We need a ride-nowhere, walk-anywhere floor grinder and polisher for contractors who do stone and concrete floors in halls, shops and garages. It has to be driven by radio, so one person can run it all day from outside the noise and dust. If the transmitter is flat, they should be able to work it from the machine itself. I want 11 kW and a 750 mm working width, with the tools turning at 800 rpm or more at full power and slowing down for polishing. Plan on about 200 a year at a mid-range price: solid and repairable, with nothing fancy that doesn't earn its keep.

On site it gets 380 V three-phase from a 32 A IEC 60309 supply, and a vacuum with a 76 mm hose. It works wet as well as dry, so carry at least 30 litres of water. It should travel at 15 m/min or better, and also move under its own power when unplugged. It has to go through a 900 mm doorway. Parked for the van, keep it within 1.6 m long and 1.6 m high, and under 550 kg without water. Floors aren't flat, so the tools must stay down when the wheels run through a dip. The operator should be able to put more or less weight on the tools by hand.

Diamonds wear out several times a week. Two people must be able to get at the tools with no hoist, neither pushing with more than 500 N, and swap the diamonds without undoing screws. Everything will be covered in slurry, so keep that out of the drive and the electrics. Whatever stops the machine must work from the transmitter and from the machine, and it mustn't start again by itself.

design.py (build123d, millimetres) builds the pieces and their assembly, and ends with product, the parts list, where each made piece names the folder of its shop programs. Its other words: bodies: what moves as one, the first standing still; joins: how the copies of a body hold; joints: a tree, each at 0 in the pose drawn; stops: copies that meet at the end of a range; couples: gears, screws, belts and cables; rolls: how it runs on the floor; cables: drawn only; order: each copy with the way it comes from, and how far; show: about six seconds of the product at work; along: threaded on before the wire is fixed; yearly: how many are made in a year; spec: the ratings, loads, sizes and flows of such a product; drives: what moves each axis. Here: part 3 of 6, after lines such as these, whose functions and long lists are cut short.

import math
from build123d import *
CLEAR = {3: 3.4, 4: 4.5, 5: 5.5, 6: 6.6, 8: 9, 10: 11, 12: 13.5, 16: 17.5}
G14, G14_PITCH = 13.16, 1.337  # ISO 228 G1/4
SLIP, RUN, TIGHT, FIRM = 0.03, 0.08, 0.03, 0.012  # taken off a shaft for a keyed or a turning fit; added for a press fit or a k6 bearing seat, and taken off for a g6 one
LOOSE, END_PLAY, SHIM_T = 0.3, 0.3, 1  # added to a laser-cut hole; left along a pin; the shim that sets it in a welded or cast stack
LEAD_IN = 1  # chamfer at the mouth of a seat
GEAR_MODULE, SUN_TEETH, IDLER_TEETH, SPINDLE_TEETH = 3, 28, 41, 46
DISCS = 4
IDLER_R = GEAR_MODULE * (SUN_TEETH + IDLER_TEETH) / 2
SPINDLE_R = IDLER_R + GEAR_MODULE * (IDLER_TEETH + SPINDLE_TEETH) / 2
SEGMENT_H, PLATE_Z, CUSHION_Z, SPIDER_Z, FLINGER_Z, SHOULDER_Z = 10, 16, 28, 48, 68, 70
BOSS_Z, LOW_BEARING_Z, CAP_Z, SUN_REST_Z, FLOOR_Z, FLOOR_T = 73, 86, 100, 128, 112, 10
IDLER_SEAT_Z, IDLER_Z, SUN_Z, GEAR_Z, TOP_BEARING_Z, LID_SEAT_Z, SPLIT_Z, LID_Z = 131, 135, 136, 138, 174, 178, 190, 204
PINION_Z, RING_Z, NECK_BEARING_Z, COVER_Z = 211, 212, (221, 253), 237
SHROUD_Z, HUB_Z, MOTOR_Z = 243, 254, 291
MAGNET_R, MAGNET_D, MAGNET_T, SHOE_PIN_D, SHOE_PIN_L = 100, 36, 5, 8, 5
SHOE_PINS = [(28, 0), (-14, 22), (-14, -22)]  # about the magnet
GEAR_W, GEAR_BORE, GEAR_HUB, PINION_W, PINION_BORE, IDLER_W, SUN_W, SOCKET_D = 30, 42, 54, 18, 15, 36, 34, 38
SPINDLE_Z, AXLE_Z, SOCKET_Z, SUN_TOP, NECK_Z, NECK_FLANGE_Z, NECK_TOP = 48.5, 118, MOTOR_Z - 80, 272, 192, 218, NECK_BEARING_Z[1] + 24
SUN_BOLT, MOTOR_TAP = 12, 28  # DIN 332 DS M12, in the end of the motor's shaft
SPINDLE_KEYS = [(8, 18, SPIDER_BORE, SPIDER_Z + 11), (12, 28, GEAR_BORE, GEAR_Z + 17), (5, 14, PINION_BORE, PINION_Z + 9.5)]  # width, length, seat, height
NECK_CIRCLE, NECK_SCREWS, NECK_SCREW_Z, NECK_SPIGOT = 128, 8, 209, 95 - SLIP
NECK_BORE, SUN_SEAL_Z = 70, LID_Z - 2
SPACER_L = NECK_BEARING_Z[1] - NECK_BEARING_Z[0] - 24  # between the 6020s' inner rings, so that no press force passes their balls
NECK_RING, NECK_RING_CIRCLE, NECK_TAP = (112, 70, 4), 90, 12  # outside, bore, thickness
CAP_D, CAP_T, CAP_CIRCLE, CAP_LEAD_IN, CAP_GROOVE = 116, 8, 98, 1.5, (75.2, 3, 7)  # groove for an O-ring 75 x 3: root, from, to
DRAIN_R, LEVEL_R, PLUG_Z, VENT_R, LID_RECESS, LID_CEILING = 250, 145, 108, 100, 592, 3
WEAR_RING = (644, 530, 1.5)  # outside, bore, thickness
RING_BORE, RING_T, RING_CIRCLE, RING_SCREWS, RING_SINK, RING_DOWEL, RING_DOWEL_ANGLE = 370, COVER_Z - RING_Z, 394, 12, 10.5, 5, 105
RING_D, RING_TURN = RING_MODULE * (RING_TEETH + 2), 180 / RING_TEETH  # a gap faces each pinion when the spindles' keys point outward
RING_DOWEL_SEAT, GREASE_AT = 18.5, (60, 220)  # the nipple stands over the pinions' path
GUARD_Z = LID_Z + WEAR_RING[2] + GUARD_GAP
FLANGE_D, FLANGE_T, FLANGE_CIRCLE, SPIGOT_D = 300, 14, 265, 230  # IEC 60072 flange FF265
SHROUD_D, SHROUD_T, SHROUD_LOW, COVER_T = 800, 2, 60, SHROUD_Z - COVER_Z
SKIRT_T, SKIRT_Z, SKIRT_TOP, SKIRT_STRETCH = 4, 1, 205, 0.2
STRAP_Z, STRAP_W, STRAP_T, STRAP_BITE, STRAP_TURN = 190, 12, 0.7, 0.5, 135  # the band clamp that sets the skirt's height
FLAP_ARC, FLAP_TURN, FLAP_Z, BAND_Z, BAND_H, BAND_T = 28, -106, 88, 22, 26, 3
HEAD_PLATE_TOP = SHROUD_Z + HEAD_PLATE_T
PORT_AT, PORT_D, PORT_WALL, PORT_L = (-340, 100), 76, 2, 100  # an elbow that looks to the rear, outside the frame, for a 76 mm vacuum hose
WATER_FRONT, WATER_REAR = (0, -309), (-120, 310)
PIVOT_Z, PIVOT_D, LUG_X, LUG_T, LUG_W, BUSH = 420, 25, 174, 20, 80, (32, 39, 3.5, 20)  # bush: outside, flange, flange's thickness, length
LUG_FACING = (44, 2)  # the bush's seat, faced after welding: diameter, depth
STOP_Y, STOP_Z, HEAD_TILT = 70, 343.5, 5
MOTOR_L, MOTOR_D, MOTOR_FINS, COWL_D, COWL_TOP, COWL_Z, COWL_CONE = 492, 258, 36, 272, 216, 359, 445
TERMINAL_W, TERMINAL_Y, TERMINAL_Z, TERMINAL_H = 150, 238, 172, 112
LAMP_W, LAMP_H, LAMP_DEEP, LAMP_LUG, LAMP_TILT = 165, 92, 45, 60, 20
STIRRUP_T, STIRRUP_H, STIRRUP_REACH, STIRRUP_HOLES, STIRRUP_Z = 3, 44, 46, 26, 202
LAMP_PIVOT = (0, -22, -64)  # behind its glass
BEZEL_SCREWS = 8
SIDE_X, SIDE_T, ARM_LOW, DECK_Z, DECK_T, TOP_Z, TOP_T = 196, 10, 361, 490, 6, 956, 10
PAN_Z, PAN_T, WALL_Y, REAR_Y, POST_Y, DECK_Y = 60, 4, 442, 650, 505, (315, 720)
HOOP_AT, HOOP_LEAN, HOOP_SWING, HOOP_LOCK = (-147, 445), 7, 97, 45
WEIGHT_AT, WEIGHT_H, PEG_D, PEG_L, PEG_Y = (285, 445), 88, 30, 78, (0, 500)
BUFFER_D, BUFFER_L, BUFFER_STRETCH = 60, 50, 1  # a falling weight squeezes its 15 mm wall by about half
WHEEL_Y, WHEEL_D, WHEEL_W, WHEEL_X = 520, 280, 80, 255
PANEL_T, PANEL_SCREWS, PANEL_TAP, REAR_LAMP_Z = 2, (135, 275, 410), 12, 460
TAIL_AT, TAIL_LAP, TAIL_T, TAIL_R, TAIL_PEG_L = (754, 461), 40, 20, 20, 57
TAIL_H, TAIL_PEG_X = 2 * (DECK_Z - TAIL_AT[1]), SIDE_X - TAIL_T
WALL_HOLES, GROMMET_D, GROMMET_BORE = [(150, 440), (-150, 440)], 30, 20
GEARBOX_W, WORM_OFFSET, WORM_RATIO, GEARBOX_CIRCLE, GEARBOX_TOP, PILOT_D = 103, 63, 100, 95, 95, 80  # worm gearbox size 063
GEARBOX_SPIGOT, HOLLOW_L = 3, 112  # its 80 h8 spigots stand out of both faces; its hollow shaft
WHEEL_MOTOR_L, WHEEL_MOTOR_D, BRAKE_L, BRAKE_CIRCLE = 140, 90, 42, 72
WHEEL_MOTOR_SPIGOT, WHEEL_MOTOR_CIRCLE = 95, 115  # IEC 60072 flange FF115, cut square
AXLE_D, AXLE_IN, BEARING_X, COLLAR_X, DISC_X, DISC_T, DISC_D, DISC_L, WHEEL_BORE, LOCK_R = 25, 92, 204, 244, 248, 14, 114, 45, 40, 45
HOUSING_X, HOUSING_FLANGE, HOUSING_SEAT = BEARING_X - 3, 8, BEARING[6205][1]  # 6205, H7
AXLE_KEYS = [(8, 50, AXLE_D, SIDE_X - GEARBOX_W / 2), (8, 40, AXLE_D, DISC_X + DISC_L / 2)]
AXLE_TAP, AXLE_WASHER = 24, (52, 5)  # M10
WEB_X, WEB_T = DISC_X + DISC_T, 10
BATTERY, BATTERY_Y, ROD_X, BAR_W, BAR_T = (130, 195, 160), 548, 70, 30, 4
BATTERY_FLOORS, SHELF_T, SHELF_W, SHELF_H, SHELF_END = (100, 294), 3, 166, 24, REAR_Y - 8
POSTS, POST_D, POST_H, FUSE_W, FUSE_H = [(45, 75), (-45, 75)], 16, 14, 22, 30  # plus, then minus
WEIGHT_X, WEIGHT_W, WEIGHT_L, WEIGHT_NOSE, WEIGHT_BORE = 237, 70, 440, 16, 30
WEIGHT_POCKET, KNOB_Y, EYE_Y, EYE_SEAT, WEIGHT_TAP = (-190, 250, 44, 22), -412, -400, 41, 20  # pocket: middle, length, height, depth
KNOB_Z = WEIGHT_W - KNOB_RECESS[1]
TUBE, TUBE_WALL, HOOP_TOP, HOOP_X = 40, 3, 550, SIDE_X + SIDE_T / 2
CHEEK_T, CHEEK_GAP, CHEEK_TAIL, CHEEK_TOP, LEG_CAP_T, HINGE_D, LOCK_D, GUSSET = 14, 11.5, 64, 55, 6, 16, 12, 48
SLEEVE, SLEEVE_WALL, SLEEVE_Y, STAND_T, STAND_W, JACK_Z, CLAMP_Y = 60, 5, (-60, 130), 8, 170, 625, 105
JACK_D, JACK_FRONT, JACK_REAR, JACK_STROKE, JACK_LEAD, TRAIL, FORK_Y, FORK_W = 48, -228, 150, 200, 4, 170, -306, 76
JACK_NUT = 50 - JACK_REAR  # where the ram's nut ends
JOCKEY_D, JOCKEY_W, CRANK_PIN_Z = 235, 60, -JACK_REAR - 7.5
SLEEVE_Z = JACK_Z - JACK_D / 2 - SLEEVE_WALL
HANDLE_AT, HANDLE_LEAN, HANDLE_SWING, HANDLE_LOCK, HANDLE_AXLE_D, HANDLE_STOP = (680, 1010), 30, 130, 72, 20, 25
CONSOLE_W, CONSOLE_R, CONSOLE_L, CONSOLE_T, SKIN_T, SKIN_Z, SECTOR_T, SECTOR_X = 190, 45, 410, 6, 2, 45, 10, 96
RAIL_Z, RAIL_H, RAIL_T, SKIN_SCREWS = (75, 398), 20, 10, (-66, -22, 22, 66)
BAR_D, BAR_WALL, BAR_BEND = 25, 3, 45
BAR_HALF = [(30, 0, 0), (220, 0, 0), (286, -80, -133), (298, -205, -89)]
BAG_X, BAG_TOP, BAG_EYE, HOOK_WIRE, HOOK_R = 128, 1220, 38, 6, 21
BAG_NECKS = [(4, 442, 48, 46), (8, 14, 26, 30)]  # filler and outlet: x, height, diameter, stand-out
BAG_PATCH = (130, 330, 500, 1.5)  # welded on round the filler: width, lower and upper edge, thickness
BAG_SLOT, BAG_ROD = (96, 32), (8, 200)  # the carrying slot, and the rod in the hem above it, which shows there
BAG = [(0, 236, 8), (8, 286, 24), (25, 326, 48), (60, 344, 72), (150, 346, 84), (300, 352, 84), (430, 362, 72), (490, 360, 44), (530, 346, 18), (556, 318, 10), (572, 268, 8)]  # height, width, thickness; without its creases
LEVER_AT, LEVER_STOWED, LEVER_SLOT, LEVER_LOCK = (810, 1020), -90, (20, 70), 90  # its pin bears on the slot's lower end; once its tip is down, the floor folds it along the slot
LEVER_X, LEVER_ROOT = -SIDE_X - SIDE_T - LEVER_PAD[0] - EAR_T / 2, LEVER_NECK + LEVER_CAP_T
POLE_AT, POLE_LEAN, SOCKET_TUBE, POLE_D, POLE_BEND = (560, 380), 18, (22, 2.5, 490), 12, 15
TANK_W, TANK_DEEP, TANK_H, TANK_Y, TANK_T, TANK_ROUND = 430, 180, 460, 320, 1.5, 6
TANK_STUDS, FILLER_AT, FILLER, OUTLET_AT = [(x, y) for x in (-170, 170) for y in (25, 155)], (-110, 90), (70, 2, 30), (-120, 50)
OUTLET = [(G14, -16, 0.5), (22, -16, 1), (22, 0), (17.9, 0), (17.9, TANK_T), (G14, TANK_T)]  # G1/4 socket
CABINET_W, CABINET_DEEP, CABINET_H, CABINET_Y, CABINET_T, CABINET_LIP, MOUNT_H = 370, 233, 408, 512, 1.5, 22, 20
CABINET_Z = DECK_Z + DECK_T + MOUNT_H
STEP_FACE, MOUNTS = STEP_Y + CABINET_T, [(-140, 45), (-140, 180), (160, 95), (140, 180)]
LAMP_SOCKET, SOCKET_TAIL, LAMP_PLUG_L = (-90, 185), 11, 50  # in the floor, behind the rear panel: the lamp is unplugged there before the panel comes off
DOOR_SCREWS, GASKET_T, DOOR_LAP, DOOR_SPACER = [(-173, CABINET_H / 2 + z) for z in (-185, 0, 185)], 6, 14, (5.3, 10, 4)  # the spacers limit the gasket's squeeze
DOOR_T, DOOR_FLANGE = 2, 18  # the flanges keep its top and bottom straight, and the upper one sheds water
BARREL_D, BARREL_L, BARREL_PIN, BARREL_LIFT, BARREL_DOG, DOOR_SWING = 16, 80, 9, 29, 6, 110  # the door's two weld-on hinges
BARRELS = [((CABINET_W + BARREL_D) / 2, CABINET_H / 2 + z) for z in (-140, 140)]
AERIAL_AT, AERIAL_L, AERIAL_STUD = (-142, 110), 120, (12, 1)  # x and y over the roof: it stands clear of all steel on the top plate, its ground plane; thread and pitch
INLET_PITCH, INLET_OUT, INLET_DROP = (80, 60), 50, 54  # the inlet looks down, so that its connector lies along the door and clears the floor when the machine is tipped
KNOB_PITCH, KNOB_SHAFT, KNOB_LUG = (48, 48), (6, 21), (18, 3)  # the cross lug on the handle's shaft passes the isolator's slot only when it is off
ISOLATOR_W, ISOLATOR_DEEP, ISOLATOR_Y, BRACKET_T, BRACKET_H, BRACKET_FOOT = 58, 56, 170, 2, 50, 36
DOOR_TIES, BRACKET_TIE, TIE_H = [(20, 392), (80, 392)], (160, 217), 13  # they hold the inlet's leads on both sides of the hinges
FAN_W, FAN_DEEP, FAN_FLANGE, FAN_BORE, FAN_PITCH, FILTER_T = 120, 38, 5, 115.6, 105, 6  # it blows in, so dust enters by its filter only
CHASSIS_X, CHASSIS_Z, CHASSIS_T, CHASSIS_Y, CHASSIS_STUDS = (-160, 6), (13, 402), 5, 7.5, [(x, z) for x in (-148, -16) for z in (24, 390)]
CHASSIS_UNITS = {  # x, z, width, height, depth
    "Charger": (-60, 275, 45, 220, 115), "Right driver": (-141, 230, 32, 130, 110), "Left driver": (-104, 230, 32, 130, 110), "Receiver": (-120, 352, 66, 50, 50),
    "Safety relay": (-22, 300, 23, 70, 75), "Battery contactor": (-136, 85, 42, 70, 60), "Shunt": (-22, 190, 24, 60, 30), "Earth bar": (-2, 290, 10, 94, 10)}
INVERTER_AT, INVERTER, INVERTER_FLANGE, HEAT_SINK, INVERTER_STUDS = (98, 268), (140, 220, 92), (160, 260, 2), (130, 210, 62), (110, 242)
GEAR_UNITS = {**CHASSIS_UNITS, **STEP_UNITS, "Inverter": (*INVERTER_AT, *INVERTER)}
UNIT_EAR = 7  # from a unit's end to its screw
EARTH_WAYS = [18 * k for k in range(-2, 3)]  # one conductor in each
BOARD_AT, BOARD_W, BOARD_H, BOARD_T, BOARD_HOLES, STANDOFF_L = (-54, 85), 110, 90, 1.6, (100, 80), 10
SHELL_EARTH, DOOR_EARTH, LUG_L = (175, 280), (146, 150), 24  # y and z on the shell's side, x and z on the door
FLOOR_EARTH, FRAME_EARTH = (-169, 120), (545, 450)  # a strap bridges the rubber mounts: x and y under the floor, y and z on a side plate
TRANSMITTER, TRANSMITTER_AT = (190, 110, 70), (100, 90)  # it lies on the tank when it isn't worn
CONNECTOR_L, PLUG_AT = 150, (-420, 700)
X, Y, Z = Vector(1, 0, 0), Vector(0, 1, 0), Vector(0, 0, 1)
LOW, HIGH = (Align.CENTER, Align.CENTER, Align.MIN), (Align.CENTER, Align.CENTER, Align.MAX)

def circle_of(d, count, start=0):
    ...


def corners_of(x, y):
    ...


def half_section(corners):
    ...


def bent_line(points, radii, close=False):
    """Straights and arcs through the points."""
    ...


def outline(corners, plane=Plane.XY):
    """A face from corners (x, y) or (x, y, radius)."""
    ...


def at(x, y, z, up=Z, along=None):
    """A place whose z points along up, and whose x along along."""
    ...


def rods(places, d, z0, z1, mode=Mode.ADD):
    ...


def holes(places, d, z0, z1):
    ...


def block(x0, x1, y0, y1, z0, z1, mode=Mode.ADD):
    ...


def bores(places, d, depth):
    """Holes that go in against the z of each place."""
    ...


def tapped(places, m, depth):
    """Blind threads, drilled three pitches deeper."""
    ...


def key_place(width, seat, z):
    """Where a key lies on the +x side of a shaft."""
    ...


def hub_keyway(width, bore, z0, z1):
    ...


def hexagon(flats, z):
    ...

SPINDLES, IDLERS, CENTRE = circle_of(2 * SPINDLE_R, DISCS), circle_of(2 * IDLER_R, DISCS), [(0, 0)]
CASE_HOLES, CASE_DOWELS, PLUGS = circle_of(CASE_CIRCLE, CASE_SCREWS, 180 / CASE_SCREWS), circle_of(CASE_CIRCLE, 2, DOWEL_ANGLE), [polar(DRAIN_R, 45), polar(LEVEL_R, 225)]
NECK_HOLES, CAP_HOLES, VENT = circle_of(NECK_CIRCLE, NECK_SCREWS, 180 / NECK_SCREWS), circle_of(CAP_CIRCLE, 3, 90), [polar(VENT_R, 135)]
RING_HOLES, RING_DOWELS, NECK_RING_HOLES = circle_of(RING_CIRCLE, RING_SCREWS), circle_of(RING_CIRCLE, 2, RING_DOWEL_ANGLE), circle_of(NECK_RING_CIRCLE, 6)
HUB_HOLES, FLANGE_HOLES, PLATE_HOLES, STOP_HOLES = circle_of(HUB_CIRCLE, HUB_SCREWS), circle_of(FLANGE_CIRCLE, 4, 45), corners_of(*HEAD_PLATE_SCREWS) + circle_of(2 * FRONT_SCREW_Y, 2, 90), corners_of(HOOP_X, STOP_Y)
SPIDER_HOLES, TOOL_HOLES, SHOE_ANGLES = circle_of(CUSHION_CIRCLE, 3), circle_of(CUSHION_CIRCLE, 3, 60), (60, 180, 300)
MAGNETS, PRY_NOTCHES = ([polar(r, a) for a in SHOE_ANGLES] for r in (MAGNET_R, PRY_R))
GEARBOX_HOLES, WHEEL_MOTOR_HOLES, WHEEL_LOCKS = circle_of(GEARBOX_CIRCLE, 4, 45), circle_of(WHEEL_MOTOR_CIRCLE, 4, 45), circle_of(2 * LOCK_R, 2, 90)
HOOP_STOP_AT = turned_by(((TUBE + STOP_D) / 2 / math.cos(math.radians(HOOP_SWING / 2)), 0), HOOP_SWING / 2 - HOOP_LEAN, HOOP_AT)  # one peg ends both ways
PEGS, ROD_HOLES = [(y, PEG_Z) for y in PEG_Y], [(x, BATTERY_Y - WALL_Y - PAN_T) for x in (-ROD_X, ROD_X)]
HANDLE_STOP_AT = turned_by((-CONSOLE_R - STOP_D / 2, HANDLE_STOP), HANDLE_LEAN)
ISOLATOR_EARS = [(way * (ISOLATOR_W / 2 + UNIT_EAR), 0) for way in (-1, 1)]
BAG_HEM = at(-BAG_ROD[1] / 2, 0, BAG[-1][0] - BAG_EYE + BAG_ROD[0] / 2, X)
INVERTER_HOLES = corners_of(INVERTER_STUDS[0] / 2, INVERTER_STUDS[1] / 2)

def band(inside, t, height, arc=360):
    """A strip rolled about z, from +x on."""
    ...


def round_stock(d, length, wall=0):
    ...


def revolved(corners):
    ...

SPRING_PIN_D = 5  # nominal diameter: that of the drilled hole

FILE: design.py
def make_motor_shaft():
    with BuildPart() as shaft:
        revolve(half_section([(0, -80), (SOCKET_D + FIRM, -80, 2), (SOCKET_D + FIRM, 120), (130, 120), (130, 280), (SOCKET_D, 280), (SOCKET_D, COWL_Z + 40), (60, COWL_Z + 40), (60, MOTOR_L - 30), (0, MOTOR_L - 30)]), Axis.Z)
        block(0, SOCKET_D / 2 + 3, -4.98, 4.98, -75, -5)  # key 10 x 8 x 70
        tapped([at(0, 0, -80, -Z)], SUN_BOLT, MOTOR_TAP)
        with Locations((0, 0, COWL_Z + 70)):
            with PolarLocations(60, 7):
                Box(80, 3, 50)  # fan
    return shaft.part


def make_lamp_body():
    """The glass lies on z = 0 and looks along +z."""
    with BuildPart() as lamp:
        with BuildSketch():
            Ellipse(LAMP_W / 2, LAMP_H / 2)
        extrude(amount=-LAMP_DEEP)
        with Locations((0, 0, -LAMP_DEEP)):
            with GridLocations(11, LAMP_H, 13, 2):
                Box(5, 56, LAMP_DEEP - 14, align=LOW, mode=Mode.SUBTRACT)  # cooling fins
        with BuildSketch():
            Ellipse(LAMP_W / 2 - 12, LAMP_H / 2 - 10)
        extrude(amount=-LAMP_DEEP + 6)
        with BuildSketch():
            Ellipse(LAMP_W / 2 - 14, LAMP_H / 2 - 12)
        extrude(amount=-4, mode=Mode.SUBTRACT)
        rods([(x * (LAMP_W / 2 - 7), y * (LAMP_H / 2 - 6)) for x, y in circle_of(2, BEZEL_SCREWS, 180 / BEZEL_SCREWS)], 6, 0, 2)  # the bezel's screw heads
        _, y, z = LAMP_PIVOT
        extrude(outline([(y - 11, -LAMP_DEEP + 8), (y - 11, z - 11, 10), (y + 11, z - 11, 10), (y + 11, -LAMP_DEEP + 8)], Plane.YZ), amount=LAMP_LUG / 2, both=True)
        tapped([at(way * LAMP_LUG / 2, y, z, way * X) for way in (-1, 1)], 8, 16)
    return lamp.part


def make_lamp_glass():
    with BuildPart() as glass:
        with BuildSketch(Plane.XY.offset(-4)):
            Ellipse(LAMP_W / 2 - 14.1, LAMP_H / 2 - 12.1)
        extrude(amount=3)
        with Locations(*[(x, y, -1) for x in (-30, 0, 30) for y in (-13, 13)]):
            Cone(11, 7, 2, align=LOW)  # a lens for each LED
    return glass.part


def make_valve_body():
    """An angle valve: G1/4 down, an 8 mm hose tail along +x."""
    with BuildPart() as valve:
        revolve(half_section([(0, -8), (G14, -8, 0.8), (G14, 0), (44, 0), (44, 9, 2), (28, 9), (28, 38, 2), (0, 38)]), Axis.Z)
        with Locations(at(0, 0, 24, X)):
            Cylinder(9, 32, align=LOW)
            Cylinder(4.5, 52, align=LOW)
        holes(CENTRE, 7, -8, 27)
        bores([at(52, 0, 24, X)], 6, 52)
    return valve.part


def make_valve_knob():
    with BuildPart() as knob:
        rods(CENTRE, 30, 38, 48)
        with BuildSketch(Plane.XY.offset(48)):
            SlotOverall(48, 13)
        extrude(amount=12)
    return knob.part


def make_magnet():
    return revolved([(11.2, 0), (MAGNET_D, 0), (MAGNET_D, MAGNET_T), (5.3, MAGNET_T), (5.3, 2.95)])


def make_shoe():
    """Its back lies on z = 0, about the magnet; outward is +x."""
    with BuildPart() as shoe:
        extrude(outline([(-26, -30, 3), (42, -42, 3), (42, 42, 3), (-26, 30, 3)]), amount=SEGMENT_H - PLATE_Z)
        rods([(26, -21), (26, 21)], 28, -PLATE_Z, SEGMENT_H - PLATE_Z)  # diamond segments
        rods(SHOE_PINS, SHOE_PIN_D - 0.4, 0, SHOE_PIN_L)
        chamfer(shoe.edges().group_by(Axis.Z)[-1], 1.5)
    return shoe.part


def make_gearbox_case():
    """About the hollow shaft, which lies along x; it mounts on either face."""
    faces = [at(way * GEARBOX_W / 2, 0, 0, way * X) for way in (-1, 1)]
    with BuildPart() as case:
        extrude(outline([(-72, -72, 25), (102, -72, 12), (102, 72, 12), (-72, 72, 25)], Plane.YZ), amount=GEARBOX_W / 2 - 6, both=True)
        with Locations(at(0, 0, 0, X)):
            Cylinder(57, GEARBOX_W)
            Cylinder((PILOT_D - SLIP) / 2, GEARBOX_W + 2 * GEARBOX_SPIGOT)
        rods([(0, WORM_OFFSET)], 70, 72, GEARBOX_TOP - 10)
        block(-50, 50, WORM_OFFSET - 50, WORM_OFFSET + 50, GEARBOX_TOP - 12, GEARBOX_TOP)
        with Locations(at(0, 0, 0, X)):
            Cylinder(20.05, HOLLOW_L, mode=Mode.SUBTRACT)
            Cylinder(53, 26.1, mode=Mode.SUBTRACT)
        holes([(0, WORM_OFFSET)], 24.1, -55.05, 55.05)
        holes([(0, WORM_OFFSET)], 22.1, 0, GEARBOX_TOP)
        bores([at(0, WORM_OFFSET, GEARBOX_TOP)], WHEEL_MOTOR_SPIGOT, 4)
        tapped([face * Pos(x, y) for face in faces for x, y in GEARBOX_HOLES], 8, 16)
        holes([(x, y + WORM_OFFSET) for x, y in WHEEL_MOTOR_HOLES], 6, GEARBOX_TOP - 12, GEARBOX_TOP)
    return case.part


def make_worm_wheel():
    half = HOLLOW_L / 2
    with BuildPart() as wheel:
        revolve(half_section([(AXLE_D, -half, 0.5), (40, -half), (40, -13), (101, -13, 2), (101, 13, 2), (40, 13), (40, half), (AXLE_D, half, 0.5)]), Axis.Z)
        hub_keyway(8, AXLE_D, -half, half)
    return wheel.part


def make_worm():
    with BuildPart() as worm:
        revolve(half_section([(0, -55), (24, -55), (24, 55), (22, 55), (22, GEARBOX_TOP - 4), (14, GEARBOX_TOP - 4), (14, GEARBOX_TOP - 34), (0, GEARBOX_TOP - 34)]), Axis.Z)
        hub_keyway(5, 14, GEARBOX_TOP - 34, GEARBOX_TOP)
    return worm.part


def make_wheel_stator():
    with BuildPart() as stator:
        extrude(outline([(x, y, 6) for x, y in corners_of(50, 50)]), amount=10)
        rods(CENTRE, WHEEL_MOTOR_D, 10, WHEEL_MOTOR_L)
        rods(CENTRE, WHEEL_MOTOR_SPIGOT - SLIP, -3, 0)
        block(-14, 14, 40, 63, 70, 110)  # cable outlet
        holes(CENTRE, 14.1, -3, WHEEL_MOTOR_L)
        holes(CENTRE, 56, 20, WHEEL_MOTOR_L - 20)
        holes(WHEEL_MOTOR_HOLES, CLEAR[6], 0, 10)
        tapped([at(x, y, WHEEL_MOTOR_L) for x, y in circle_of(BRAKE_CIRCLE, 3, 90)], 4, 10)
    return stator.part


def make_wheel_rotor():
    with BuildPart() as rotor:
        revolve(half_section([(0, -30), (14 - SLIP, -30, 1), (14 - SLIP, 21), (54.6, 21), (54.6, WHEEL_MOTOR_L - 21), (14 - SLIP, WHEEL_MOTOR_L - 21), (14 - SLIP, WHEEL_MOTOR_L + 26, 1), (0, WHEEL_MOTOR_L + 26)]), Axis.Z)
        for z in (-27, WHEEL_MOTOR_L + 5):
            block(0, 9, -2.48, 2.48, z, z + 20)  # keys
    return rotor.part


def make_brake_body():
    with BuildPart() as body:
        revolve(half_section([(25, 0), (87, 0), (87, 6), (25, 6)]), Axis.Z)
        revolve(half_section([(25, 12.2), (87, 12.2), (87, BRAKE_L, 1), (25, BRAKE_L)]), Axis.Z)
        rods(circle_of(BRAKE_CIRCLE, 3, 90), 8, 6, 12.2)
        holes(circle_of(BRAKE_CIRCLE, 3, 90), 4.3, 0, BRAKE_L)
    return body.part


def make_brake_disc():
    with BuildPart() as disc:
        revolve(half_section([(14, 6.1), (62, 6.1), (62, 12.1), (24, 12.1), (24, 24), (14, 24)]), Axis.Z)
        hub_keyway(5, 14, 0, 24)
    return disc.part


def make_wheel_rim():
    """About its middle plane; outward is +z."""
    inner, outer, nave, half = WEB_X - WHEEL_X, WEB_X + WEB_T - WHEEL_X, DISC_X + DISC_L - END_PLAY - WHEEL_X, WHEEL_W / 2 - 2
    with BuildPart() as rim:
        revolve(half_section([(WHEEL_BORE, inner, 1), (188, inner), (188, -half), (200, -half), (200, half), (188, half), (188, outer), (60, outer), (60, nave), (WHEEL_BORE, nave, 0.5)]), Axis.Z)
        holes(circle_of(2 * LOCK_R, 4), CLEAR[12], inner, outer)
        holes(circle_of(136, 4, 45), 34, inner, outer)
    return rim.part


def make_tyre():
    with BuildPart() as tyre:
        revolve(outline([(100, -WHEEL_W / 2), (WHEEL_D / 2, -WHEEL_W / 2, 12), (WHEEL_D / 2, WHEEL_W / 2, 12), (100, WHEEL_W / 2)], Plane.XZ), Axis.Z)
        for z, start in ((5, 2), (-WHEEL_W / 2, 6)):
            with Locations((0, 0, z)):
                with PolarLocations(WHEEL_D / 2, 45, start):
                    Box(8, 5, WHEEL_W / 2 - 5, align=LOW, mode=Mode.SUBTRACT)  # tread
    return tyre.part


def make_battery():
    with BuildPart() as battery:
        extrude(outline([(x, y, 5) for x, y in corners_of(BATTERY[0] / 2, BATTERY[1] / 2)]), amount=BATTERY[2])
        rods(POSTS, POST_D, BATTERY[2], BATTERY[2] + POST_H)
    return battery.part


def make_battery_fuse():
    """Its clamp grips a battery's post."""
    with BuildPart() as fuse:
        extrude(outline([(x, y, 3) for x, y in corners_of(FUSE_W / 2, FUSE_W / 2)], Plane.XY.offset(2)), amount=FUSE_H - 2)
        holes(CENTRE, POST_D, 0, POST_H)
    return fuse.part


def make_jack_tube():
    """The jack's parts lie along z, which points to its wheel."""
    front, stop = -JACK_FRONT, -SLEEVE_Y[0]
    return revolved([(16.2, -JACK_REAR), (JACK_D, -JACK_REAR, 2), (JACK_D, stop), (58, stop), (58, stop + 8, 1), (JACK_D, stop + 8), (JACK_D, front - 12), (55, front - 12, 1), (55, front, 1), (42, front), (42, 8 - JACK_REAR), (16.2, 8 - JACK_REAR)])


def make_jack_screw():
    end = JACK_NUT + JACK_STROKE
    with BuildPart() as screw:
        revolve(half_section([(0, -JACK_REAR - 22), (16, -JACK_REAR - 22, 1), (16, 8.1 - JACK_REAR), (30, 8.1 - JACK_REAR), (30, 14 - JACK_REAR), (16, 14 - JACK_REAR), (16, end), (24, end), (24, end + 4), (0, end + 4)]), Axis.Z)
        bores([at(8, 0, CRANK_PIN_Z, X)], SPRING_PIN_D, 16)
    return screw.part


def make_jack_ram():
    """Its flared end keeps the fork on."""
    return revolved([(16.2, 14 - JACK_REAR), (41.7, 14 - JACK_REAR), (41.7, 268), (36, 268), (36, 330.1), (42, 330.1), (42, 333, 1), (28, 333), (28, 260), (36, 252), (36, JACK_NUT), (16.2, JACK_NUT)])


def make_jack_fork():
    half = FORK_W / 2
    with BuildPart() as fork:
        for way in (-1, 1):
            extrude(outline([(way * x, *rest) for x, *rest in [(half, -TRAIL - 22), (half + 6, -TRAIL - 22), (half + 6, -52, 30), (21, 10), (16, 6), (half, -53, 24)]], Plane.XY.offset(-FORK_Y - 22)), amount=44)
        fillet(fork.edges().filter_by(Axis.X).group_by(Axis.Y)[0], 20)
        rods(CENTRE, JACK_D, 268.1, 330)
        holes(CENTRE, 36.1, 260, 330)
        bores([at(half + 6, -TRAIL, -FORK_Y, X)], 16.2, FORK_W + 12)
    return fork.part


def make_jack_crank():
    with BuildPart() as crank:
        extrude(outline([(-14, 14, 14), (-14, -84, 14), (14, -84, 14), (14, 14, 14)], Plane.XY.offset(-JACK_REAR - 14)), amount=-8)
        rods(CENTRE, 27, -JACK_REAR - 14, -JACK_REAR - 1)
        rods([(0, -70)], 24, -JACK_REAR - 80, -JACK_REAR - 22)
        holes(CENTRE, 16, -JACK_REAR - 22, -JACK_REAR)
        bores([at(14, 0, CRANK_PIN_Z, X)], SPRING_PIN_D, 28)
    return crank.part


def make_jockey_tyre():
    with BuildPart() as tyre:
        revolve(outline([(84, -JOCKEY_W / 2 + 4), (JOCKEY_D / 2, -JOCKEY_W / 2 - 1, 13), (JOCKEY_D / 2, JOCKEY_W / 2 + 1, 13), (84, JOCKEY_W / 2 - 4)], Plane.XZ), Axis.Z)
    return tyre.part


def make_jockey_rim():
    side = [(16.15, FORK_W / 2 - 0.5), (34, FORK_W / 2 - 0.5), (34, 20), (60, 16), (80, 4), (130, 4), (150, 14), (158, JOCKEY_W / 2 - 3), (168, JOCKEY_W / 2 - 3)]
    with BuildPart() as rim:
        revolve(half_section(side + [(d, -z) for d, z in reversed(side)]), Axis.Z)
        holes(circle_of(105, 4, 45), 20, -10, 10)
    return rim.part


def make_water_bag():
    """From the middle of its lower seam; it hangs in upright folds."""
    turns = [2 * math.pi * k / 32 for k in range(32)]
    with BuildPart() as bag:
        for z, width, thick in BAG:
            with BuildSketch(Plane.XY.offset(z)):
                with BuildLine():
                    Spline(*[(width / 2 * math.cos(t), thick / 2 * math.copysign(abs(math.sin(t)) ** 0.6, math.sin(t)) * (0.92 + 0.08 * math.cos(8 * t))) for t in turns], periodic=True)
                make_face()
        body = loft(ruled=True)
        width, low, high, t = BAG_PATCH
        with BuildPart():
            add(Pos(0, -t, 0) * body)
            extrude(outline([(-width / 2, low, 20), (width / 2, low, 20), (width / 2, high, 20), (-width / 2, high, 20)], Plane.XZ), amount=60, mode=Mode.INTERSECT)
        for x, z, d, out in BAG_NECKS:
            with Locations(at(x, 0, z, -Y)):
                Cylinder(d / 2, out, align=LOW)
        with BuildSketch(Plane.XZ):
            with Locations((0, BAG[-1][0] - BAG_EYE - 6)):
                SlotOverall(*BAG_SLOT)
        extrude(amount=40, both=True, mode=Mode.SUBTRACT)
        add(BAG_HEM * round_stock(*BAG_ROD), mode=Mode.SUBTRACT)
    return bag.part


def make_bag_cap():
    """The filler cap, with its plug hanging on a strap."""
    with BuildPart() as cap:
        revolve(half_section([(0, 0), (56, 0), (56, 18, 4), (30, 18), (30, 13), (0, 13)]), Axis.Z)
        extrude(outline([(-7, -20), (-17, -60), (-3, -60), (7, -20)], Plane.XY.offset(6)), amount=3)
        with Locations((-12, -68, 4)):
            Cone(24, 18, 12, align=LOW)
    return cap.part


def make_bag_tap():
    with BuildPart() as tap:
        revolve(half_section([(0, 0), (44, 0), (44, 24, 6), (0, 24)]), Axis.Z)
        with Locations(at(0, 0, 12, -Y)):
            Cylinder(9, 40, align=LOW)
            Cylinder(4.5, 60, align=LOW)
    return tap.part


def make_bag_hook():
    """From the handlebar's axis: it lies over the bar, and its eye passes through the bag's slot."""
    top, low = (BAR_D + HOOK_WIRE) / 2, BAG_TOP - BAG_EYE - HOOK_WIRE / 2 - BAG_HOOK.Z
    path = bent_line([(0, HOOK_R, 0), (0, HOOK_R - 8, top), (0, -HOOK_R, top), (0, -HOOK_R, low), (0, HOOK_R, low), (0, HOOK_R, low + 24)], [0, 16, 18, 8, 8, 0])
    with BuildPart() as hook:
        with BuildSketch(Plane((0, HOOK_R, low + 24))):
            Circle(HOOK_WIRE / 2)
        sweep(path=path)
    return hook.part


def make_transmitter():
    w, deep, h = TRANSMITTER
    with BuildPart() as box:
        extrude(outline([(x, y, 22) for x, y in corners_of(w / 2, deep / 2)]), amount=h)
        fillet(box.edges().group_by(Axis.Z)[-1], 6)
        extrude(outline([(x, y, 14) for x, y in corners_of(w / 2 - 10, deep / 2 - 10)], Plane.XY.offset(h)), amount=-4, mode=Mode.SUBTRACT)
    return box.part


def make_transmitter_panel():
    """A joystick, two speed knobs, three switches and a stop button."""
    w, deep, h = TRANSMITTER
    with BuildPart() as panel:
        extrude(outline([(x, y, 14) for x, y in corners_of(w / 2 - 10, deep / 2 - 10)], Plane.XY.offset(h - 4)), amount=2)
        with Locations((52, 0, h - 2)):
            Cone(20, 7, 18, align=LOW)
            Cylinder(6, 44, align=LOW)
        rods([(-58, -20), (-22, -20)], 18, h - 2, h + 14)
        rods([(-22 + 16 * k, 24) for k in range(3)], 5, h - 2, h + 16)
        rods([(-58, 20)], 28, h - 2, h + 22)
    return panel.part


def make_mains_connector(male):
    """IEC 60309; it enters its mate at z = 0."""
    with BuildPart() as connector:
        revolve(half_section([(0, 0), (57.8, 0, 1), (57.8, 46), (70, 46, 2), (70, 100, 4), (40, CONNECTOR_L - 22), (34, CONNECTOR_L, 2), (0, CONNECTOR_L)]), Axis.Z)
        if male:
            holes(CENTRE, 52, 0, 44)
            rods(circle_of(30, 5, 90), 6, 6, 44)
        else:
            holes(circle_of(30, 5, 90), 6, 0, 38)
    return connector.part


def make_ring_lug():
    with BuildPart() as lug:
        rods(CENTRE, 11, 0, 1)
        block(0, 12, -3, 3, 0, 1)
        with Locations(at(10, 0, 3.3, X)):
            Cylinder(3.2, LUG_L - 10, align=LOW)
        holes(CENTRE, 6.4, 0, 1)
    return lug.part


def make_cable_tie():
    """On its mount; the leads run along x, the thicker one over the middle."""
    with BuildPart() as tie:
        extrude(outline([(x, y, 2) for x, y in corners_of(9.5, 9.5)]), amount=2)
        block(-4, 4, -5, 5, 0, TIE_H - 4)
        with BuildSketch(Plane.YZ):
            with Locations((-3, TIE_H)):
                SlotOverall(16.5, 10.5)
                SlotOverall(14, 8, mode=Mode.SUBTRACT)
        extrude(amount=2.4, both=True)
    return tie.part


def make_filler_cap():
    with BuildPart() as cap:
        revolve(half_section([(FILLER[0] - 1, -16), (FILLER[0] + 10, -16), (FILLER[0] + 10, 6, 3), (0, 6), (0, 0), (FILLER[0] - 1, 0)]), Axis.Z)
        holes(circle_of(FILLER[0] + 14, 12), 8, -16, 6)
    return cap.part


def make_mount_plate(stud):
    """An end plate of a rubber mount, with its stud or its tapped bush."""
    return revolved([(0, -20), (8, -20, 1), (8, 0), (29.4, 0), (29.4, 2), (0, 2)] if stud else
                    [(d, MOUNT_H - z) for d, z in [(8, 0), (29.4, 0), (29.4, 2), (12.48, 2), (12.48, 8), (0, 8), (0, 7), (8, 7)]])


def make_mount_rubber():
    return revolved([(0, 2), (30, 2), (30, MOUNT_H - 2), (12.5, MOUNT_H - 2), (12.5, MOUNT_H - 8), (0, MOUNT_H - 8)])


def cased_unit(w, h, d):
    """A case with a row of terminals at each end of its face."""
    block(-w / 2, w / 2, -h / 2, h / 2, 0, d)
    with Locations((0, 0, d)):
        with GridLocations(11, h - 14, int(w // 11), 2):
            Box(6, 6, 3, mode=Mode.SUBTRACT)
        Box(0.6 * w, 0.3 * h, 4)  # keypad, toggle or label


def make_unit(name):
    """A unit in the cabinet: its back lies on z = 0, with an ear at each end."""
    _, _, w, h, d = GEAR_UNITS[name]
    with BuildPart() as unit:
        cased_unit(w, h, d)
        block(-9, 9, -h / 2 - 2 * UNIT_EAR, h / 2 + 2 * UNIT_EAR, 0, 2)
        holes([(0, way * (h / 2 + UNIT_EAR)) for way in (-1, 1)], CLEAR[5], 0, 2)
        if d > 100:
            with Locations((0, 0, 8)):
                with GridLocations(12, 0, int(w // 12) - 1, 1):
                    Box(6, h + 1, 30, align=LOW, mode=Mode.SUBTRACT)  # heat sink
    return unit.part


def make_inverter():
    """For flange mounting: its sealed flange lies on z = 0, and its heat sink and fan stand behind that, outside the cabinet."""
    (w, h, t), (sink_w, sink_h, sink_d) = INVERTER_FLANGE, HEAT_SINK
    with BuildPart() as inverter:
        extrude(outline([(x, y, 4) for x, y in corners_of(w / 2, h / 2)]), amount=t)
        block(-sink_w / 2, sink_w / 2, -sink_h / 2, sink_h / 2, -sink_d, 0)
        with Locations((0, 0, -sink_d + 2)):
            with GridLocations(9, 0, 14, 1):
                Box(6, sink_h, sink_d - 12, align=LOW, mode=Mode.SUBTRACT)  # air ways
        cased_unit(*INVERTER)
        holes(INVERTER_HOLES, CLEAR[5], 0, t)
    return inverter.part


def make_earth_bar():
    _, _, w, h, d = CHASSIS_UNITS["Earth bar"]
    with BuildPart() as bar:
        block(-w / 2, w / 2, -h / 2, h / 2, 0, d)
        block(-w / 2, w / 2, -h / 2 - 2 * UNIT_EAR, h / 2 + 2 * UNIT_EAR, 0, 2)
        holes([(0, way * (h / 2 + UNIT_EAR)) for way in (-1, 1)], CLEAR[5], 0, 2)
        rods([(0, y) for y in EARTH_WAYS], 8, d, d + 3)  # terminal screws
    return bar.part


def make_panel_device(collar, deep):
    """A 22 mm device: the collar seats on z = 0."""
    return revolved([(0, -deep), (21, -deep), (21, -14), (22, -14), (22, 0), (29.5, 0), (29.5, collar, 1), (0, collar)])


def make_signal_lens():
    return revolved([(0, 3), (27, 3), (27, 12, 4), (0, 12)])


def make_stop_mushroom():
    return revolved([(0, 11), (18, 11), (18, 20), (40, 20, 1), (40, 36, 8), (0, 36)])


def make_panel_switch(blade):
    with BuildPart() as switch:
        add(make_panel_device(8, 44))
        extrude(outline([(x, y, blade / 2 - 0.5) for x, y in corners_of(blade / 2, 11)], Plane.XY.offset(8)), amount=16)
    return switch.part


def make_panel_control(head):
    """A 22 mm device with a round head, given as a half section from its collar up."""
    with BuildPart() as control:
        add(make_panel_device(8, 44))
        revolve(half_section([(0, 8), *head, (0, head[-1][1])]), Axis.Z)
    return control.part


def make_standoff():
    with BuildPart() as standoff:
        extrude(hexagon(5.5, 0), amount=STANDOFF_L)
        rods(CENTRE, 3, -6, 0)
        holes(CENTRE, 3, STANDOFF_L - 7, STANDOFF_L)
    return standoff.part


def make_inlet():
    """Its sleeve looks along -y."""
    mouth = at(0, -INLET_DROP, INLET_OUT, -Y)
    with BuildPart() as inlet:
        extrude(outline([(x, y, 6) for x, y in corners_of(INLET_PITCH[0] / 2 + 8, INLET_PITCH[1] / 2 + 8)]), amount=6)
        extrude(outline([(-33, 0), (33, 0), (33, INLET_OUT + 34, 30), (-33, INLET_OUT + 34)], Plane.YZ), amount=34, both=True)
        rods(CENTRE, 54, -24, 0)
        add(mouth * revolved([(0, -30), (64, -30), (64, 46, 1), (58, 46), (58, 0), (0, 0)]))
        with Locations(*[mouth * Pos(x, y) for x, y in circle_of(30, 5, 90)]):
            Cylinder(3, 36, align=LOW)  # pins
        holes(corners_of(INLET_PITCH[0] / 2, INLET_PITCH[1] / 2), CLEAR[4], 0, 6)
    return inlet.part


def make_door_hinge(top):
    """Half a barrel; the halves bear on each other by their dogs, which meet when the door is open."""
    dog, end = (360 - DOOR_SWING - 10) / 2, BARREL_L / 2 if top else -BARREL_L / 2
    with BuildPart() as half:
        revolve(half_section([(0, BARREL_DOG * top), (BARREL_D, BARREL_DOG * top), (BARREL_D, end, 4), (0, end)]), Axis.Z)
        add(Rot(0, 0, (dog + DOOR_SWING) * top) * band(BARREL_PIN - 1, (BARREL_D - BARREL_PIN + 1) / 2, BARREL_DOG, dog))
        if top:
            holes(CENTRE, BARREL_PIN + 0.2, 0, BARREL_LIFT + 1)
        else:
            revolve(half_section([(0, 0), (BARREL_PIN, 0), (BARREL_PIN, BARREL_LIFT, 1.5), (0, BARREL_LIFT)]), Axis.Z)
    return half.part


def make_isolator_plate():
    with BuildPart() as plate:
        extrude(outline([(x, y, 4) for x, y in corners_of(32, 32)]), amount=5)
        holes(corners_of(KNOB_PITCH[0] / 2, KNOB_PITCH[1] / 2), CLEAR[4], 0, 5)
        holes(CENTRE, KNOB_SHAFT[0] + 0.1, 0, 5)
    return plate.part


def make_isolator_knob():
    (d, length), (span, t) = KNOB_SHAFT, KNOB_LUG
    with BuildPart() as knob:
        rods(CENTRE, 38, 5, 10)
        extrude(outline([(x, y, 4) for x, y in corners_of(22, 5)], Plane.XY.offset(10)), amount=20)
        rods(CENTRE, d, -length, 5)  # its shaft, into the switch
        rods(CENTRE, 2 * d, -2, -0.1)  # the collar behind its plate
        block(-span / 2, span / 2, -t / 2, t / 2, -length, t - length)
    return knob.part


def make_isolator_body():
    """Its back lies on z = 0; without the driver behind its slotted face"""
    half, span = ISOLATOR_W / 2, KNOB_LUG[0] + 6
    with BuildPart() as body:
        extrude(outline([(x, y, 4) for x, y in corners_of(half, half)]), amount=ISOLATOR_DEEP)
        block(-half - 2 * UNIT_EAR, half + 2 * UNIT_EAR, -9, 9, 0, 2)
        holes(ISOLATOR_EARS, CLEAR[5], 0, 2)
        holes(CENTRE, span + 4, ISOLATOR_DEEP - 11, ISOLATOR_DEEP - 3)
        block(-span / 2, span / 2, -KNOB_SHAFT[0] / 2 - 1.5, KNOB_SHAFT[0] / 2 + 1.5, ISOLATOR_DEEP - 3, ISOLATOR_DEEP, Mode.SUBTRACT)
    return body.part


def make_fan():
    with BuildPart() as fan:
        for z in (0, FAN_DEEP - FAN_FLANGE):
            extrude(outline([(x, y, 6) for x, y in corners_of(FAN_W / 2, FAN_W / 2)], Plane.XY.offset(z)), amount=FAN_FLANGE)
        rods(CENTRE, FAN_W - 1, 0, FAN_DEEP)
        holes(CENTRE, FAN_BORE, 0, FAN_DEEP)
        rods(CENTRE, 54, 2, FAN_DEEP)
        block(-58.5, 58.5, -3, 3, FAN_DEEP - 4, FAN_DEEP)  # struts
        with Locations((0, 0, 17)):
            with PolarLocations(39, 5):
                Box(30, 34, 1.5, rotation=(40, 0, 0))
        holes(corners_of(FAN_PITCH / 2, FAN_PITCH / 2), 4.3, 0, FAN_DEEP)
    return fan.part


def make_air_filter():
    """Each slot lies under a louvre that sheds water; without the mat behind them"""
    with BuildPart() as grille:
        with BuildSketch():
            RectangleRounded(FAN_W + 5, FAN_W + 5, 6)
            with GridLocations(0, 12, 1, 9):
                Rectangle(92, 9, mode=Mode.SUBTRACT)
        extrude(amount=FILTER_T)
        for y in range(-48, 49, 12):
            extrude(outline([(y + 7, FILTER_T), (y + 5, FILTER_T), (y - 5, FILTER_T + 9), (y - 3, FILTER_T + 9)], Plane.YZ), amount=47, both=True)
        holes(corners_of(FAN_PITCH / 2, FAN_PITCH / 2), CLEAR[4], 0, FILTER_T)
    return grille.part


def make_aerial():
    with BuildPart() as aerial:
        revolve(half_section([(0, -TOP_T), (AERIAL_STUD[0], -TOP_T, 0.6), (AERIAL_STUD[0], 0), (18, 0), (18, 28, 2), (12, 28), (7, AERIAL_L), (0, AERIAL_L)]), Axis.Z)
        extrude(hexagon(19, 0), amount=6)
    return aerial.part


def make_lamp_socket():
    """IEC 61076-2-101 M12, A-coded; without its contacts"""
    return revolved([(0, -SOCKET_TAIL), (16, -SOCKET_TAIL, 0.7), (16, 0), (20, 0), (20, 4, 0.4), (12, 4), (12, -5), (8.4, -5), (8.4, 3.5), (0, 3.5)])


def make_lamp_plug():
    """From its socket's seat."""
    return revolved([(0, 4), (8.7, 4), (8.7, -4.5), (12, -4.5, 0.5), (12, 4), (20, 4, 0.6), (20, 18, 0.6), (17, 18), (19, 20), (19, 40), (13, LAMP_PLUG_L), (0, LAMP_PLUG_L)])


# ==== Where the copies stand
SIDES = (1, -1)  # +x, then -x
SIDE_OUT, AXLE_Z0, TANK_Z = SIDE_X + SIDE_T, WHEEL_D / 2, DECK_Z + DECK_T
ARMS = [Rot(0, 0, 360 * k / DISCS) for k in range(DISCS)]
DISC_AXES, IDLER_AXES = [arm * Pos(SPINDLE_R, 0) for arm in ARMS], [arm * Pos(IDLER_R, 0) for arm in ARMS]
SUN_TURN, DOWN = Rot(0, 0, 180 / SUN_TEETH), Rot(180, 0, 0)
HOOP, HANDLE = Pos(0, *HOOP_AT) * Rot(-HOOP_LEAN, 0, 0), Pos(0, *HANDLE_AT) * Rot(HANDLE_LEAN, 0, 0)
JACK, POLE_FOOT = HOOP * at(0, 0, JACK_Z, -Y), Pos(SIDE_OUT + SOCKET_TUBE[0] / 2, *POLE_AT) * Rot(-POLE_LEAN, 0, 0)
LEVER = Pos(LEVER_X, *LEVER_AT) * Rot(LEVER_STOWED - 90, 0, 0)
BAR_MIDDLE = (HANDLE * Pos(0, 0, CONSOLE_L)).position
BAG_HOOK = BAR_MIDDLE + Vector(BAG_X, *BAR_HALF[-1][1:])
BAG_FOOT = Pos(BAG_X, BAG_HOOK.Y, BAG_TOP - BAG[-1][0])
TANK, CABINET = Pos(0, TANK_Y, TANK_Z), Pos(0, CABINET_Y, CABINET_Z)
CHASSIS_FACE, DOOR_IN = CABINET_T + CHASSIS_Y + CHASSIS_T, CABINET_DEEP + DOOR_SPACER[2]
DOOR_OUT = DOOR_IN + DOOR_T

DOOR_HINGES = [CABINET * Pos(x, DOOR_IN - BARREL_D / 2, z) for x, z in BARRELS]
WORMS = [Pos(s * (SIDE_X - GEARBOX_W / 2), WHEEL_Y + WORM_OFFSET, AXLE_Z0) for s in SIDES]
STIRRUPS = [Pos(0, -TERMINAL_Y, MOTOR_Z + STIRRUP_Z) * Rot(0, 0, 180), Pos(0, REAR_Y + PANEL_T, REAR_LAMP_Z)]
LAMPS = [stirrup * Pos(0, STIRRUP_REACH, 0) * Rot(-LAMP_TILT, 0, 0) * at(0, 0, 0, Y, along) * Pos(-Vector(LAMP_PIVOT)) for stirrup, along in zip(STIRRUPS, (-X, X))]  # the rear one hangs, within the tail
VALVES = [Pos(*WATER_FRONT, SHROUD_Z) * Rot(0, 0, 20), Pos(*WATER_REAR, SHROUD_Z), TANK * Pos(*OUTLET_AT, OUTLET[0][1]) * DOWN]
BATTERIES = [Pos(0, BATTERY_Y, z) for z in BATTERY_FLOORS]  # posts and fuse stand at the open end of the bay
WEIGHTS = [at(s * WEIGHT_X, *WEIGHT_AT, s * X) for s in SIDES]
EARTHS = [CABINET * at(CABINET_T - CABINET_W / 2, *SHELL_EARTH, X, Z), CABINET * at(DOOR_EARTH[0], DOOR_IN, DOOR_EARTH[1], -Y, Z),
          CABINET * at(*FLOOR_EARTH, 0, -Z, -Y), at(-SIDE_X, *FRAME_EARTH, X, Y)]
ROD_L, ROD_UP = 182, BATTERY[2] + 13


def spread(points, z, turn=Location()):
    return [Pos(x, y, z) * turn for x, y in points]


def on_discs(z, points=CENTRE, turn=Location()):
    return [axis * place for axis in DISC_AXES for place in spread(points, z, turn)]


def outward(x, y, z):
    """A pair of places that look out to the two sides."""
    return [at(s * x, y, z, s * X) for s in SIDES]


def inward(x, y, z):
    return [at(s * x, y, z, -s * X) for s in SIDES]


def in_cabinet(points, y, up=Y):
    return [CABINET * at(x, y, z, up, -X if up == Y else X) for x, z in points]


def back_of(unit):
    return CHASSIS_FACE if unit in CHASSIS_UNITS else STEP_FACE


def on_console(points, y=-CONSOLE_R, up=-Y):
    return [HANDLE * at(x, y, z, up) for x, z in points]


PLACES = {
    # the carrier
    "Gear case": [Pos(0, 0, SPLIT_Z)], "Case lid": [Pos(0, 0, SPLIT_Z)], "Wear ring": [Pos(0, 0, LID_Z)], "Lid screw": spread(CASE_HOLES, LID_Z + WEAR_RING[2]),
    "Case dowel": spread(CASE_DOWELS, SPLIT_Z - 12),
    "Oil plug": spread(PLUGS, PLUG_Z, DOWN), "Breather": spread(VENT, LID_Z),
    "Centre cap": [Pos(0, 0, CAP_Z)], "Cap O-ring": [Pos(0, 0, CAP_Z + (CAP_GROOVE[1] + CAP_GROOVE[2]) / 2)], "Cap screw": spread(CAP_HOLES, CAP_Z - CAP_T, DOWN),
    "Carrier neck": [Pos(0, 0, NECK_Z)], "Neck screw": spread(NECK_HOLES, NECK_SCREW_Z), "Neck ring": [Pos(0, 0, NECK_TOP)], "Neck ring screw": spread(NECK_RING_HOLES, NECK_TOP + NECK_RING[2]),
    "Sun seal": [Pos(0, 0, SUN_SEAL_Z) * DOWN], "Sun shaft": [Pos(0, 0, SUN_Z) * SUN_TURN], "Sun bolt": [Pos(0, 0, SUN_Z) * DOWN],
    "6020 inner ring": [Pos(0, 0, z) for z in NECK_BEARING_Z], "Neck spacer": [Pos(0, 0, NECK_BEARING_Z[1] - SPACER_L)],
    "6208 inner ring": on_discs(LOW_BEARING_Z), "6208 sealed inner ring": on_discs(TOP_BEARING_Z),
    "Idler axle": [axis * Pos(0, 0, AXLE_Z) for axis in IDLER_AXES], "Idler gear": [axis * Pos(0, 0, IDLER_Z) * Rot(0, 0, 180) for axis in IDLER_AXES],
    "6206 inner ring": [axis * Pos(0, 0, z) for z in (IDLER_Z, IDLER_Z + IDLER_W - 16) for axis in IDLER_AXES],
    "Circlip 30": [axis * Pos(0, 0, IDLER_Z + IDLER_W) for axis in IDLER_AXES] + outward(WEIGHT_X + WEIGHT_W + SHIM_T + END_PLAY, *WEIGHT_AT),
    "Spindle": on_discs(SPINDLE_Z), "Spindle gear": on_discs(GEAR_Z), "Pinion": on_discs(PINION_Z), "Pinion circlip": on_discs(PINION_Z + PINION_W),
    **{name: [axis * key_place(width, seat, z) for axis in DISC_AXES] for name, (width, _, seat, z) in zip(("Spider key", "Gear key", "Pinion key"), SPINDLE_KEYS)},
    "Lower seal": on_discs(BOSS_Z + LEAD_IN), "Upper seal": on_discs(LID_Z, turn=DOWN),
    "Flinger": on_discs(FLINGER_Z), "Spider": on_discs(SPIDER_Z), "Spider washer": on_discs(SPIDER_Z, turn=DOWN), "Spider bolt": on_discs(SPIDER_Z - 3, turn=DOWN),
    "Cushion": on_discs(CUSHION_Z), "Cushion bolt": on_discs(CUSHION_Z, TOOL_HOLES) + on_discs(SPIDER_Z, SPIDER_HOLES, DOWN),
    "Tool plate": on_discs(PLATE_Z), "Magnet": on_discs(PLATE_Z, MAGNETS), "Magnet screw": on_discs(PLATE_Z, MAGNETS, DOWN),
    "Diamond shoe": [axis * Rot(0, 0, a) * Pos(MAGNET_R, 0, PLATE_Z) for axis in DISC_AXES for a in SHOE_ANGLES],
    # the head
    "Head cover": [Pos(0, 0, COVER_Z)], "Shroud wall": [Pos(0, 0, SHROUD_LOW) * Rot(0, 0, 90)], "Gear guard": [Pos(0, 0, GUARD_Z)], "V-ring": [Pos(0, 0, GUARD_Z)],
    "Dust port": [at(*PORT_AT, COVER_Z, Z, -Y), at(PORT_AT[0], PORT_AT[1] + PORT_L, COVER_Z + PORT_L, -Y, Z)],
    "Skirt": [Pos(0, 0, SKIRT_Z) * Rot(0, 0, -90)], "Skirt flap": [Pos(0, 0, FLAP_Z) * Rot(0, 0, FLAP_TURN)], "Wear band": [Pos(0, 0, BAND_Z) * Rot(0, 0, 90)],
    "Ring gear": [Pos(0, 0, RING_Z) * Rot(0, 0, RING_TURN)], "Ring screw": spread(RING_HOLES, RING_Z + RING_SINK, DOWN),
    "Grease nipple": [Pos(*GREASE_AT, SHROUD_Z)], "Skirt clamp": [Pos(0, 0, STRAP_Z) * Rot(0, 0, STRAP_TURN)],
    "Head plate": [Pos(0, 0, SHROUD_Z)], "Head lug": [at(s * LUG_X, 0, PIVOT_Z, s * X, s * Y) for s in SIDES], "Pivot bush": outward(LUG_X + LUG_T - LUG_FACING[1], 0, PIVOT_Z),
    "Head plate screw": spread(PLATE_HOLES, COVER_Z, DOWN), "Motor hub": [Pos(0, 0, HUB_Z)], "Hub screw": spread(HUB_HOLES, COVER_Z, DOWN),
    "Stop bolt": spread(STOP_HOLES, STOP_Z), "Stop nut": spread(STOP_HOLES, HEAD_PLATE_TOP),
    **{name: [Pos(0, 0, MOTOR_Z)] for name in ("Motor housing", "Motor cowl", "Motor grille")}, "Motor shaft": [Pos(0, 0, MOTOR_Z) * SUN_TURN], "Rating plate": [at(0, -MOTOR_D / 2 - 1, MOTOR_Z + 311, -Y)],
    "Motor bolt": spread(FLANGE_HOLES, MOTOR_Z + FLANGE_T + 2.5), "Washer 12": spread(FLANGE_HOLES, MOTOR_Z + FLANGE_T) + inward(HOOP_X - 20, *HOOP_AT) + [LEVER * at(20, 0, 0, X)],
    "Lamp stirrup": STIRRUPS, "Lamp body": LAMPS, "Lamp glass": LAMPS, "Lamp screw": [stirrup * place for stirrup in STIRRUPS for place in outward(LAMP_LUG / 2 + STIRRUP_T, STIRRUP_REACH, 0)],
    "Stirrup screw": [STIRRUPS[0] * at(0, STIRRUP_T, s * STIRRUP_HOLES / 2, Y) for s in SIDES], "Stirrup stud": [STIRRUPS[1] * at(0, -PANEL_T, s * STIRRUP_HOLES / 2, Y) for s in SIDES],
    "Water valve": VALVES, "Valve knob": VALVES,
    # the frame
    "Side plate": [at(SIDE_X, 0, 0, X), at(-SIDE_OUT, 0, 0, X)], "Frame pan": [Pos(0, WALL_Y, PAN_Z)], "Deck": [Pos(0, 0, DECK_Z)], "Top plate": [Pos(0, 0, TOP_Z - TOP_T)], "Battery shelf": [Pos(0, WALL_Y + PAN_T, z) for z in BATTERY_FLOORS],
    "Tail horn": [at(x, 0, 0, X) for x in (TAIL_PEG_X, -SIDE_X)], "Tail peg": inward(TAIL_PEG_X, *TAIL_AT),
    "Handle sector": [at(x, *HANDLE_AT, X) for x in (SECTOR_X, -SECTOR_X - SECTOR_T)], "Handle stop": [Pos(0, *HANDLE_AT) * at(2 - SECTOR_X - SECTOR_T, *HANDLE_STOP_AT, X)],
    "Hoop stop": outward(SIDE_X + 2, *HOOP_STOP_AT), "Weight peg": [place for peg in PEGS for place in outward(SIDE_X + 2, *peg)], "Weight pin": outward(SIDE_X, *WEIGHT_AT),
    "Pivot pin": inward(SIDE_OUT, 0, PIVOT_Z), "Pivot shim": inward(LUG_X - END_PLAY, 0, PIVOT_Z), "Circlip 25": inward(LUG_X - SHIM_T - END_PLAY, 0, PIVOT_Z) + inward(BEARING_X, WHEEL_Y, AXLE_Z0),
    "Pole socket": [POLE_FOOT], "Cable pole": [POLE_FOOT], "Pole collar": [POLE_FOOT * Pos(0, 0, SOCKET_TUBE[2])], "Pole screw": [POLE_FOOT * at(POLE_D / 2 + 5, 0, SOCKET_TUBE[2] + 25, X)],
    "Wall grommet": [at(x, WALL_Y, z, -Y) for x, z in WALL_HOLES], "Rear panel": [at(0, REAR_Y + PANEL_T, 0, -Y)],
    "Cover screw": [at(s * HOOP_X, REAR_Y + PANEL_T, z, Y) for s in SIDES for z in PANEL_SCREWS] + in_cabinet(DOOR_SCREWS, DOOR_OUT) + on_console([(x, z) for z in RAIL_Z for x in SKIN_SCREWS]),
    "Weight": WEIGHTS, "Weight knob": [weight * Pos(KNOB_Y, 0, KNOB_Z) for weight in WEIGHTS], "Knob stud": [weight * Pos(KNOB_Y, 0, KNOB_Z + 13) for weight in WEIGHTS],
    "Weight shim": outward(WEIGHT_X + WEIGHT_W + END_PLAY, *WEIGHT_AT), "Peg buffer": [place for peg in PEGS for place in outward(SIDE_X + 2 + PEG_L - BUFFER_L, *peg)] + outward(TAIL_PEG_X - TAIL_PEG_L, *TAIL_AT),
    "Eye bolt": [at(s * (WEIGHT_X + WEIGHT_W / 2), WEIGHT_AT[0] + EYE_Y, WEIGHT_AT[1] + EYE_SEAT, Z, Y) for s in SIDES],
    # the wheel drives
    "Gearbox case": [worm * Pos(0, -WORM_OFFSET, 0) for worm in WORMS], "Worm wheel": outward(SIDE_X - GEARBOX_W / 2, WHEEL_Y, AXLE_Z0), "Worm": WORMS,
    **{name: [worm * Pos(0, 0, GEARBOX_TOP) for worm in WORMS] for name in ("Wheel motor stator", "Wheel motor rotor")},
    **{name: [worm * Pos(0, 0, GEARBOX_TOP + WHEEL_MOTOR_L) for worm in WORMS] for name in ("Brake body", "Brake disc")},
    "Wheel motor screw": [worm * place for worm in WORMS for place in spread(WHEEL_MOTOR_HOLES, GEARBOX_TOP + 10)],
    "Brake screw": [worm * place for worm in WORMS for place in spread(circle_of(BRAKE_CIRCLE, 3, 90), GEARBOX_TOP + WHEEL_MOTOR_L + BRAKE_L)],
    "Bearing housing": outward(SIDE_OUT, WHEEL_Y, AXLE_Z0), "Housing screw": [side * Pos(x, y) for side in outward(SIDE_OUT + HOUSING_FLANGE, WHEEL_Y, AXLE_Z0) for x, y in GEARBOX_HOLES],
    "6205 inner ring": outward(BEARING_X, WHEEL_Y, AXLE_Z0) + outward(COLLAR_X - 15, WHEEL_Y, AXLE_Z0), "Wheel axle": outward(AXLE_IN, WHEEL_Y, AXLE_Z0),
    **{name: [side * key_place(width, seat, x) for side in outward(0, WHEEL_Y, AXLE_Z0)] for name, (width, _, seat, x) in zip(("Axle key", "Disc key"), AXLE_KEYS)},
    "Wheel rim": outward(WHEEL_X, WHEEL_Y, AXLE_Z0), "Tyre": outward(WHEEL_X, WHEEL_Y, AXLE_Z0), "Drive disc": outward(DISC_X, WHEEL_Y, AXLE_Z0), "Wheel lock": [side * Pos(x, y) for side in outward(WEB_X + WEB_T, WHEEL_Y, AXLE_Z0) for x, y in WHEEL_LOCKS],
    "Axle washer": outward(DISC_X + DISC_L, WHEEL_Y, AXLE_Z0), "Axle bolt": outward(DISC_X + DISC_L + AXLE_WASHER[1], WHEEL_Y, AXLE_Z0),
    "Battery": BATTERIES, "Battery bar": [Pos(0, BATTERY_Y, z + BATTERY[2]) for z in BATTERY_FLOORS],
    "Battery pad": [at(0, y, z + 55, way) for y, way in ((WALL_Y + PAN_T, Y), (REAR_Y, -Y)) for z in BATTERY_FLOORS],
    "Battery rod": [Pos(s * ROD_X, BATTERY_Y, z + ROD_UP) for z in BATTERY_FLOORS for s in SIDES], "Rod nut": [Pos(s * ROD_X, BATTERY_Y, z - SHELF_T) * DOWN for z in BATTERY_FLOORS for s in SIDES],
    "Rod sleeve": [Pos(s * ROD_X, BATTERY_Y, z + 10) for z in BATTERY_FLOORS for s in SIDES], "Battery fuse": [BATTERIES[1] * Pos(*POSTS[0], BATTERY[2])],
    "Lock nut 6": [Pos(s * ROD_X, BATTERY_Y, z + BATTERY[2] + BAR_T) for z in BATTERY_FLOORS for s in SIDES] + [STIRRUPS[1] * at(0, STIRRUP_T, s * STIRRUP_HOLES / 2, Y) for s in SIDES],
    # the transport hoop
    "Clevis cheek": [HOOP * at(s * HOOP_X + x, 0, 0, X) for s in SIDES for x in (CHEEK_GAP / 2, -CHEEK_GAP / 2 - CHEEK_T)], "Leg cap": [HOOP * Pos(s * HOOP_X, 0, CHEEK_TOP) for s in SIDES],
    "Hoop leg": [HOOP * Pos(s * HOOP_X, 0, CHEEK_TOP + LEG_CAP_T) for s in SIDES], "Hoop bar": [HOOP * at(-HOOP_X - TUBE / 2, 0, HOOP_TOP - TUBE / 2, X, Z)],
    "Corner cap": [HOOP * at(s * HOOP_X, 0, HOOP_TOP - TUBE / 2, (s, 0, 1), (-s, 0, 1)) for s in SIDES],
    "Hoop gusset": [HOOP * at(s * (HOOP_X - TUBE / 2), s * STAND_T / 2 - 12, HOOP_TOP - TUBE, -s * Y, -s * X) for s in SIDES],
    "Jack stand": [HOOP * at(0, 12 * s + STAND_T / 2, HOOP_TOP, -Y) for s in SIDES], "Jack sleeve": [HOOP * at(0, SLEEVE_Y[0], SLEEVE_Z + SLEEVE / 2, Y, Z)],
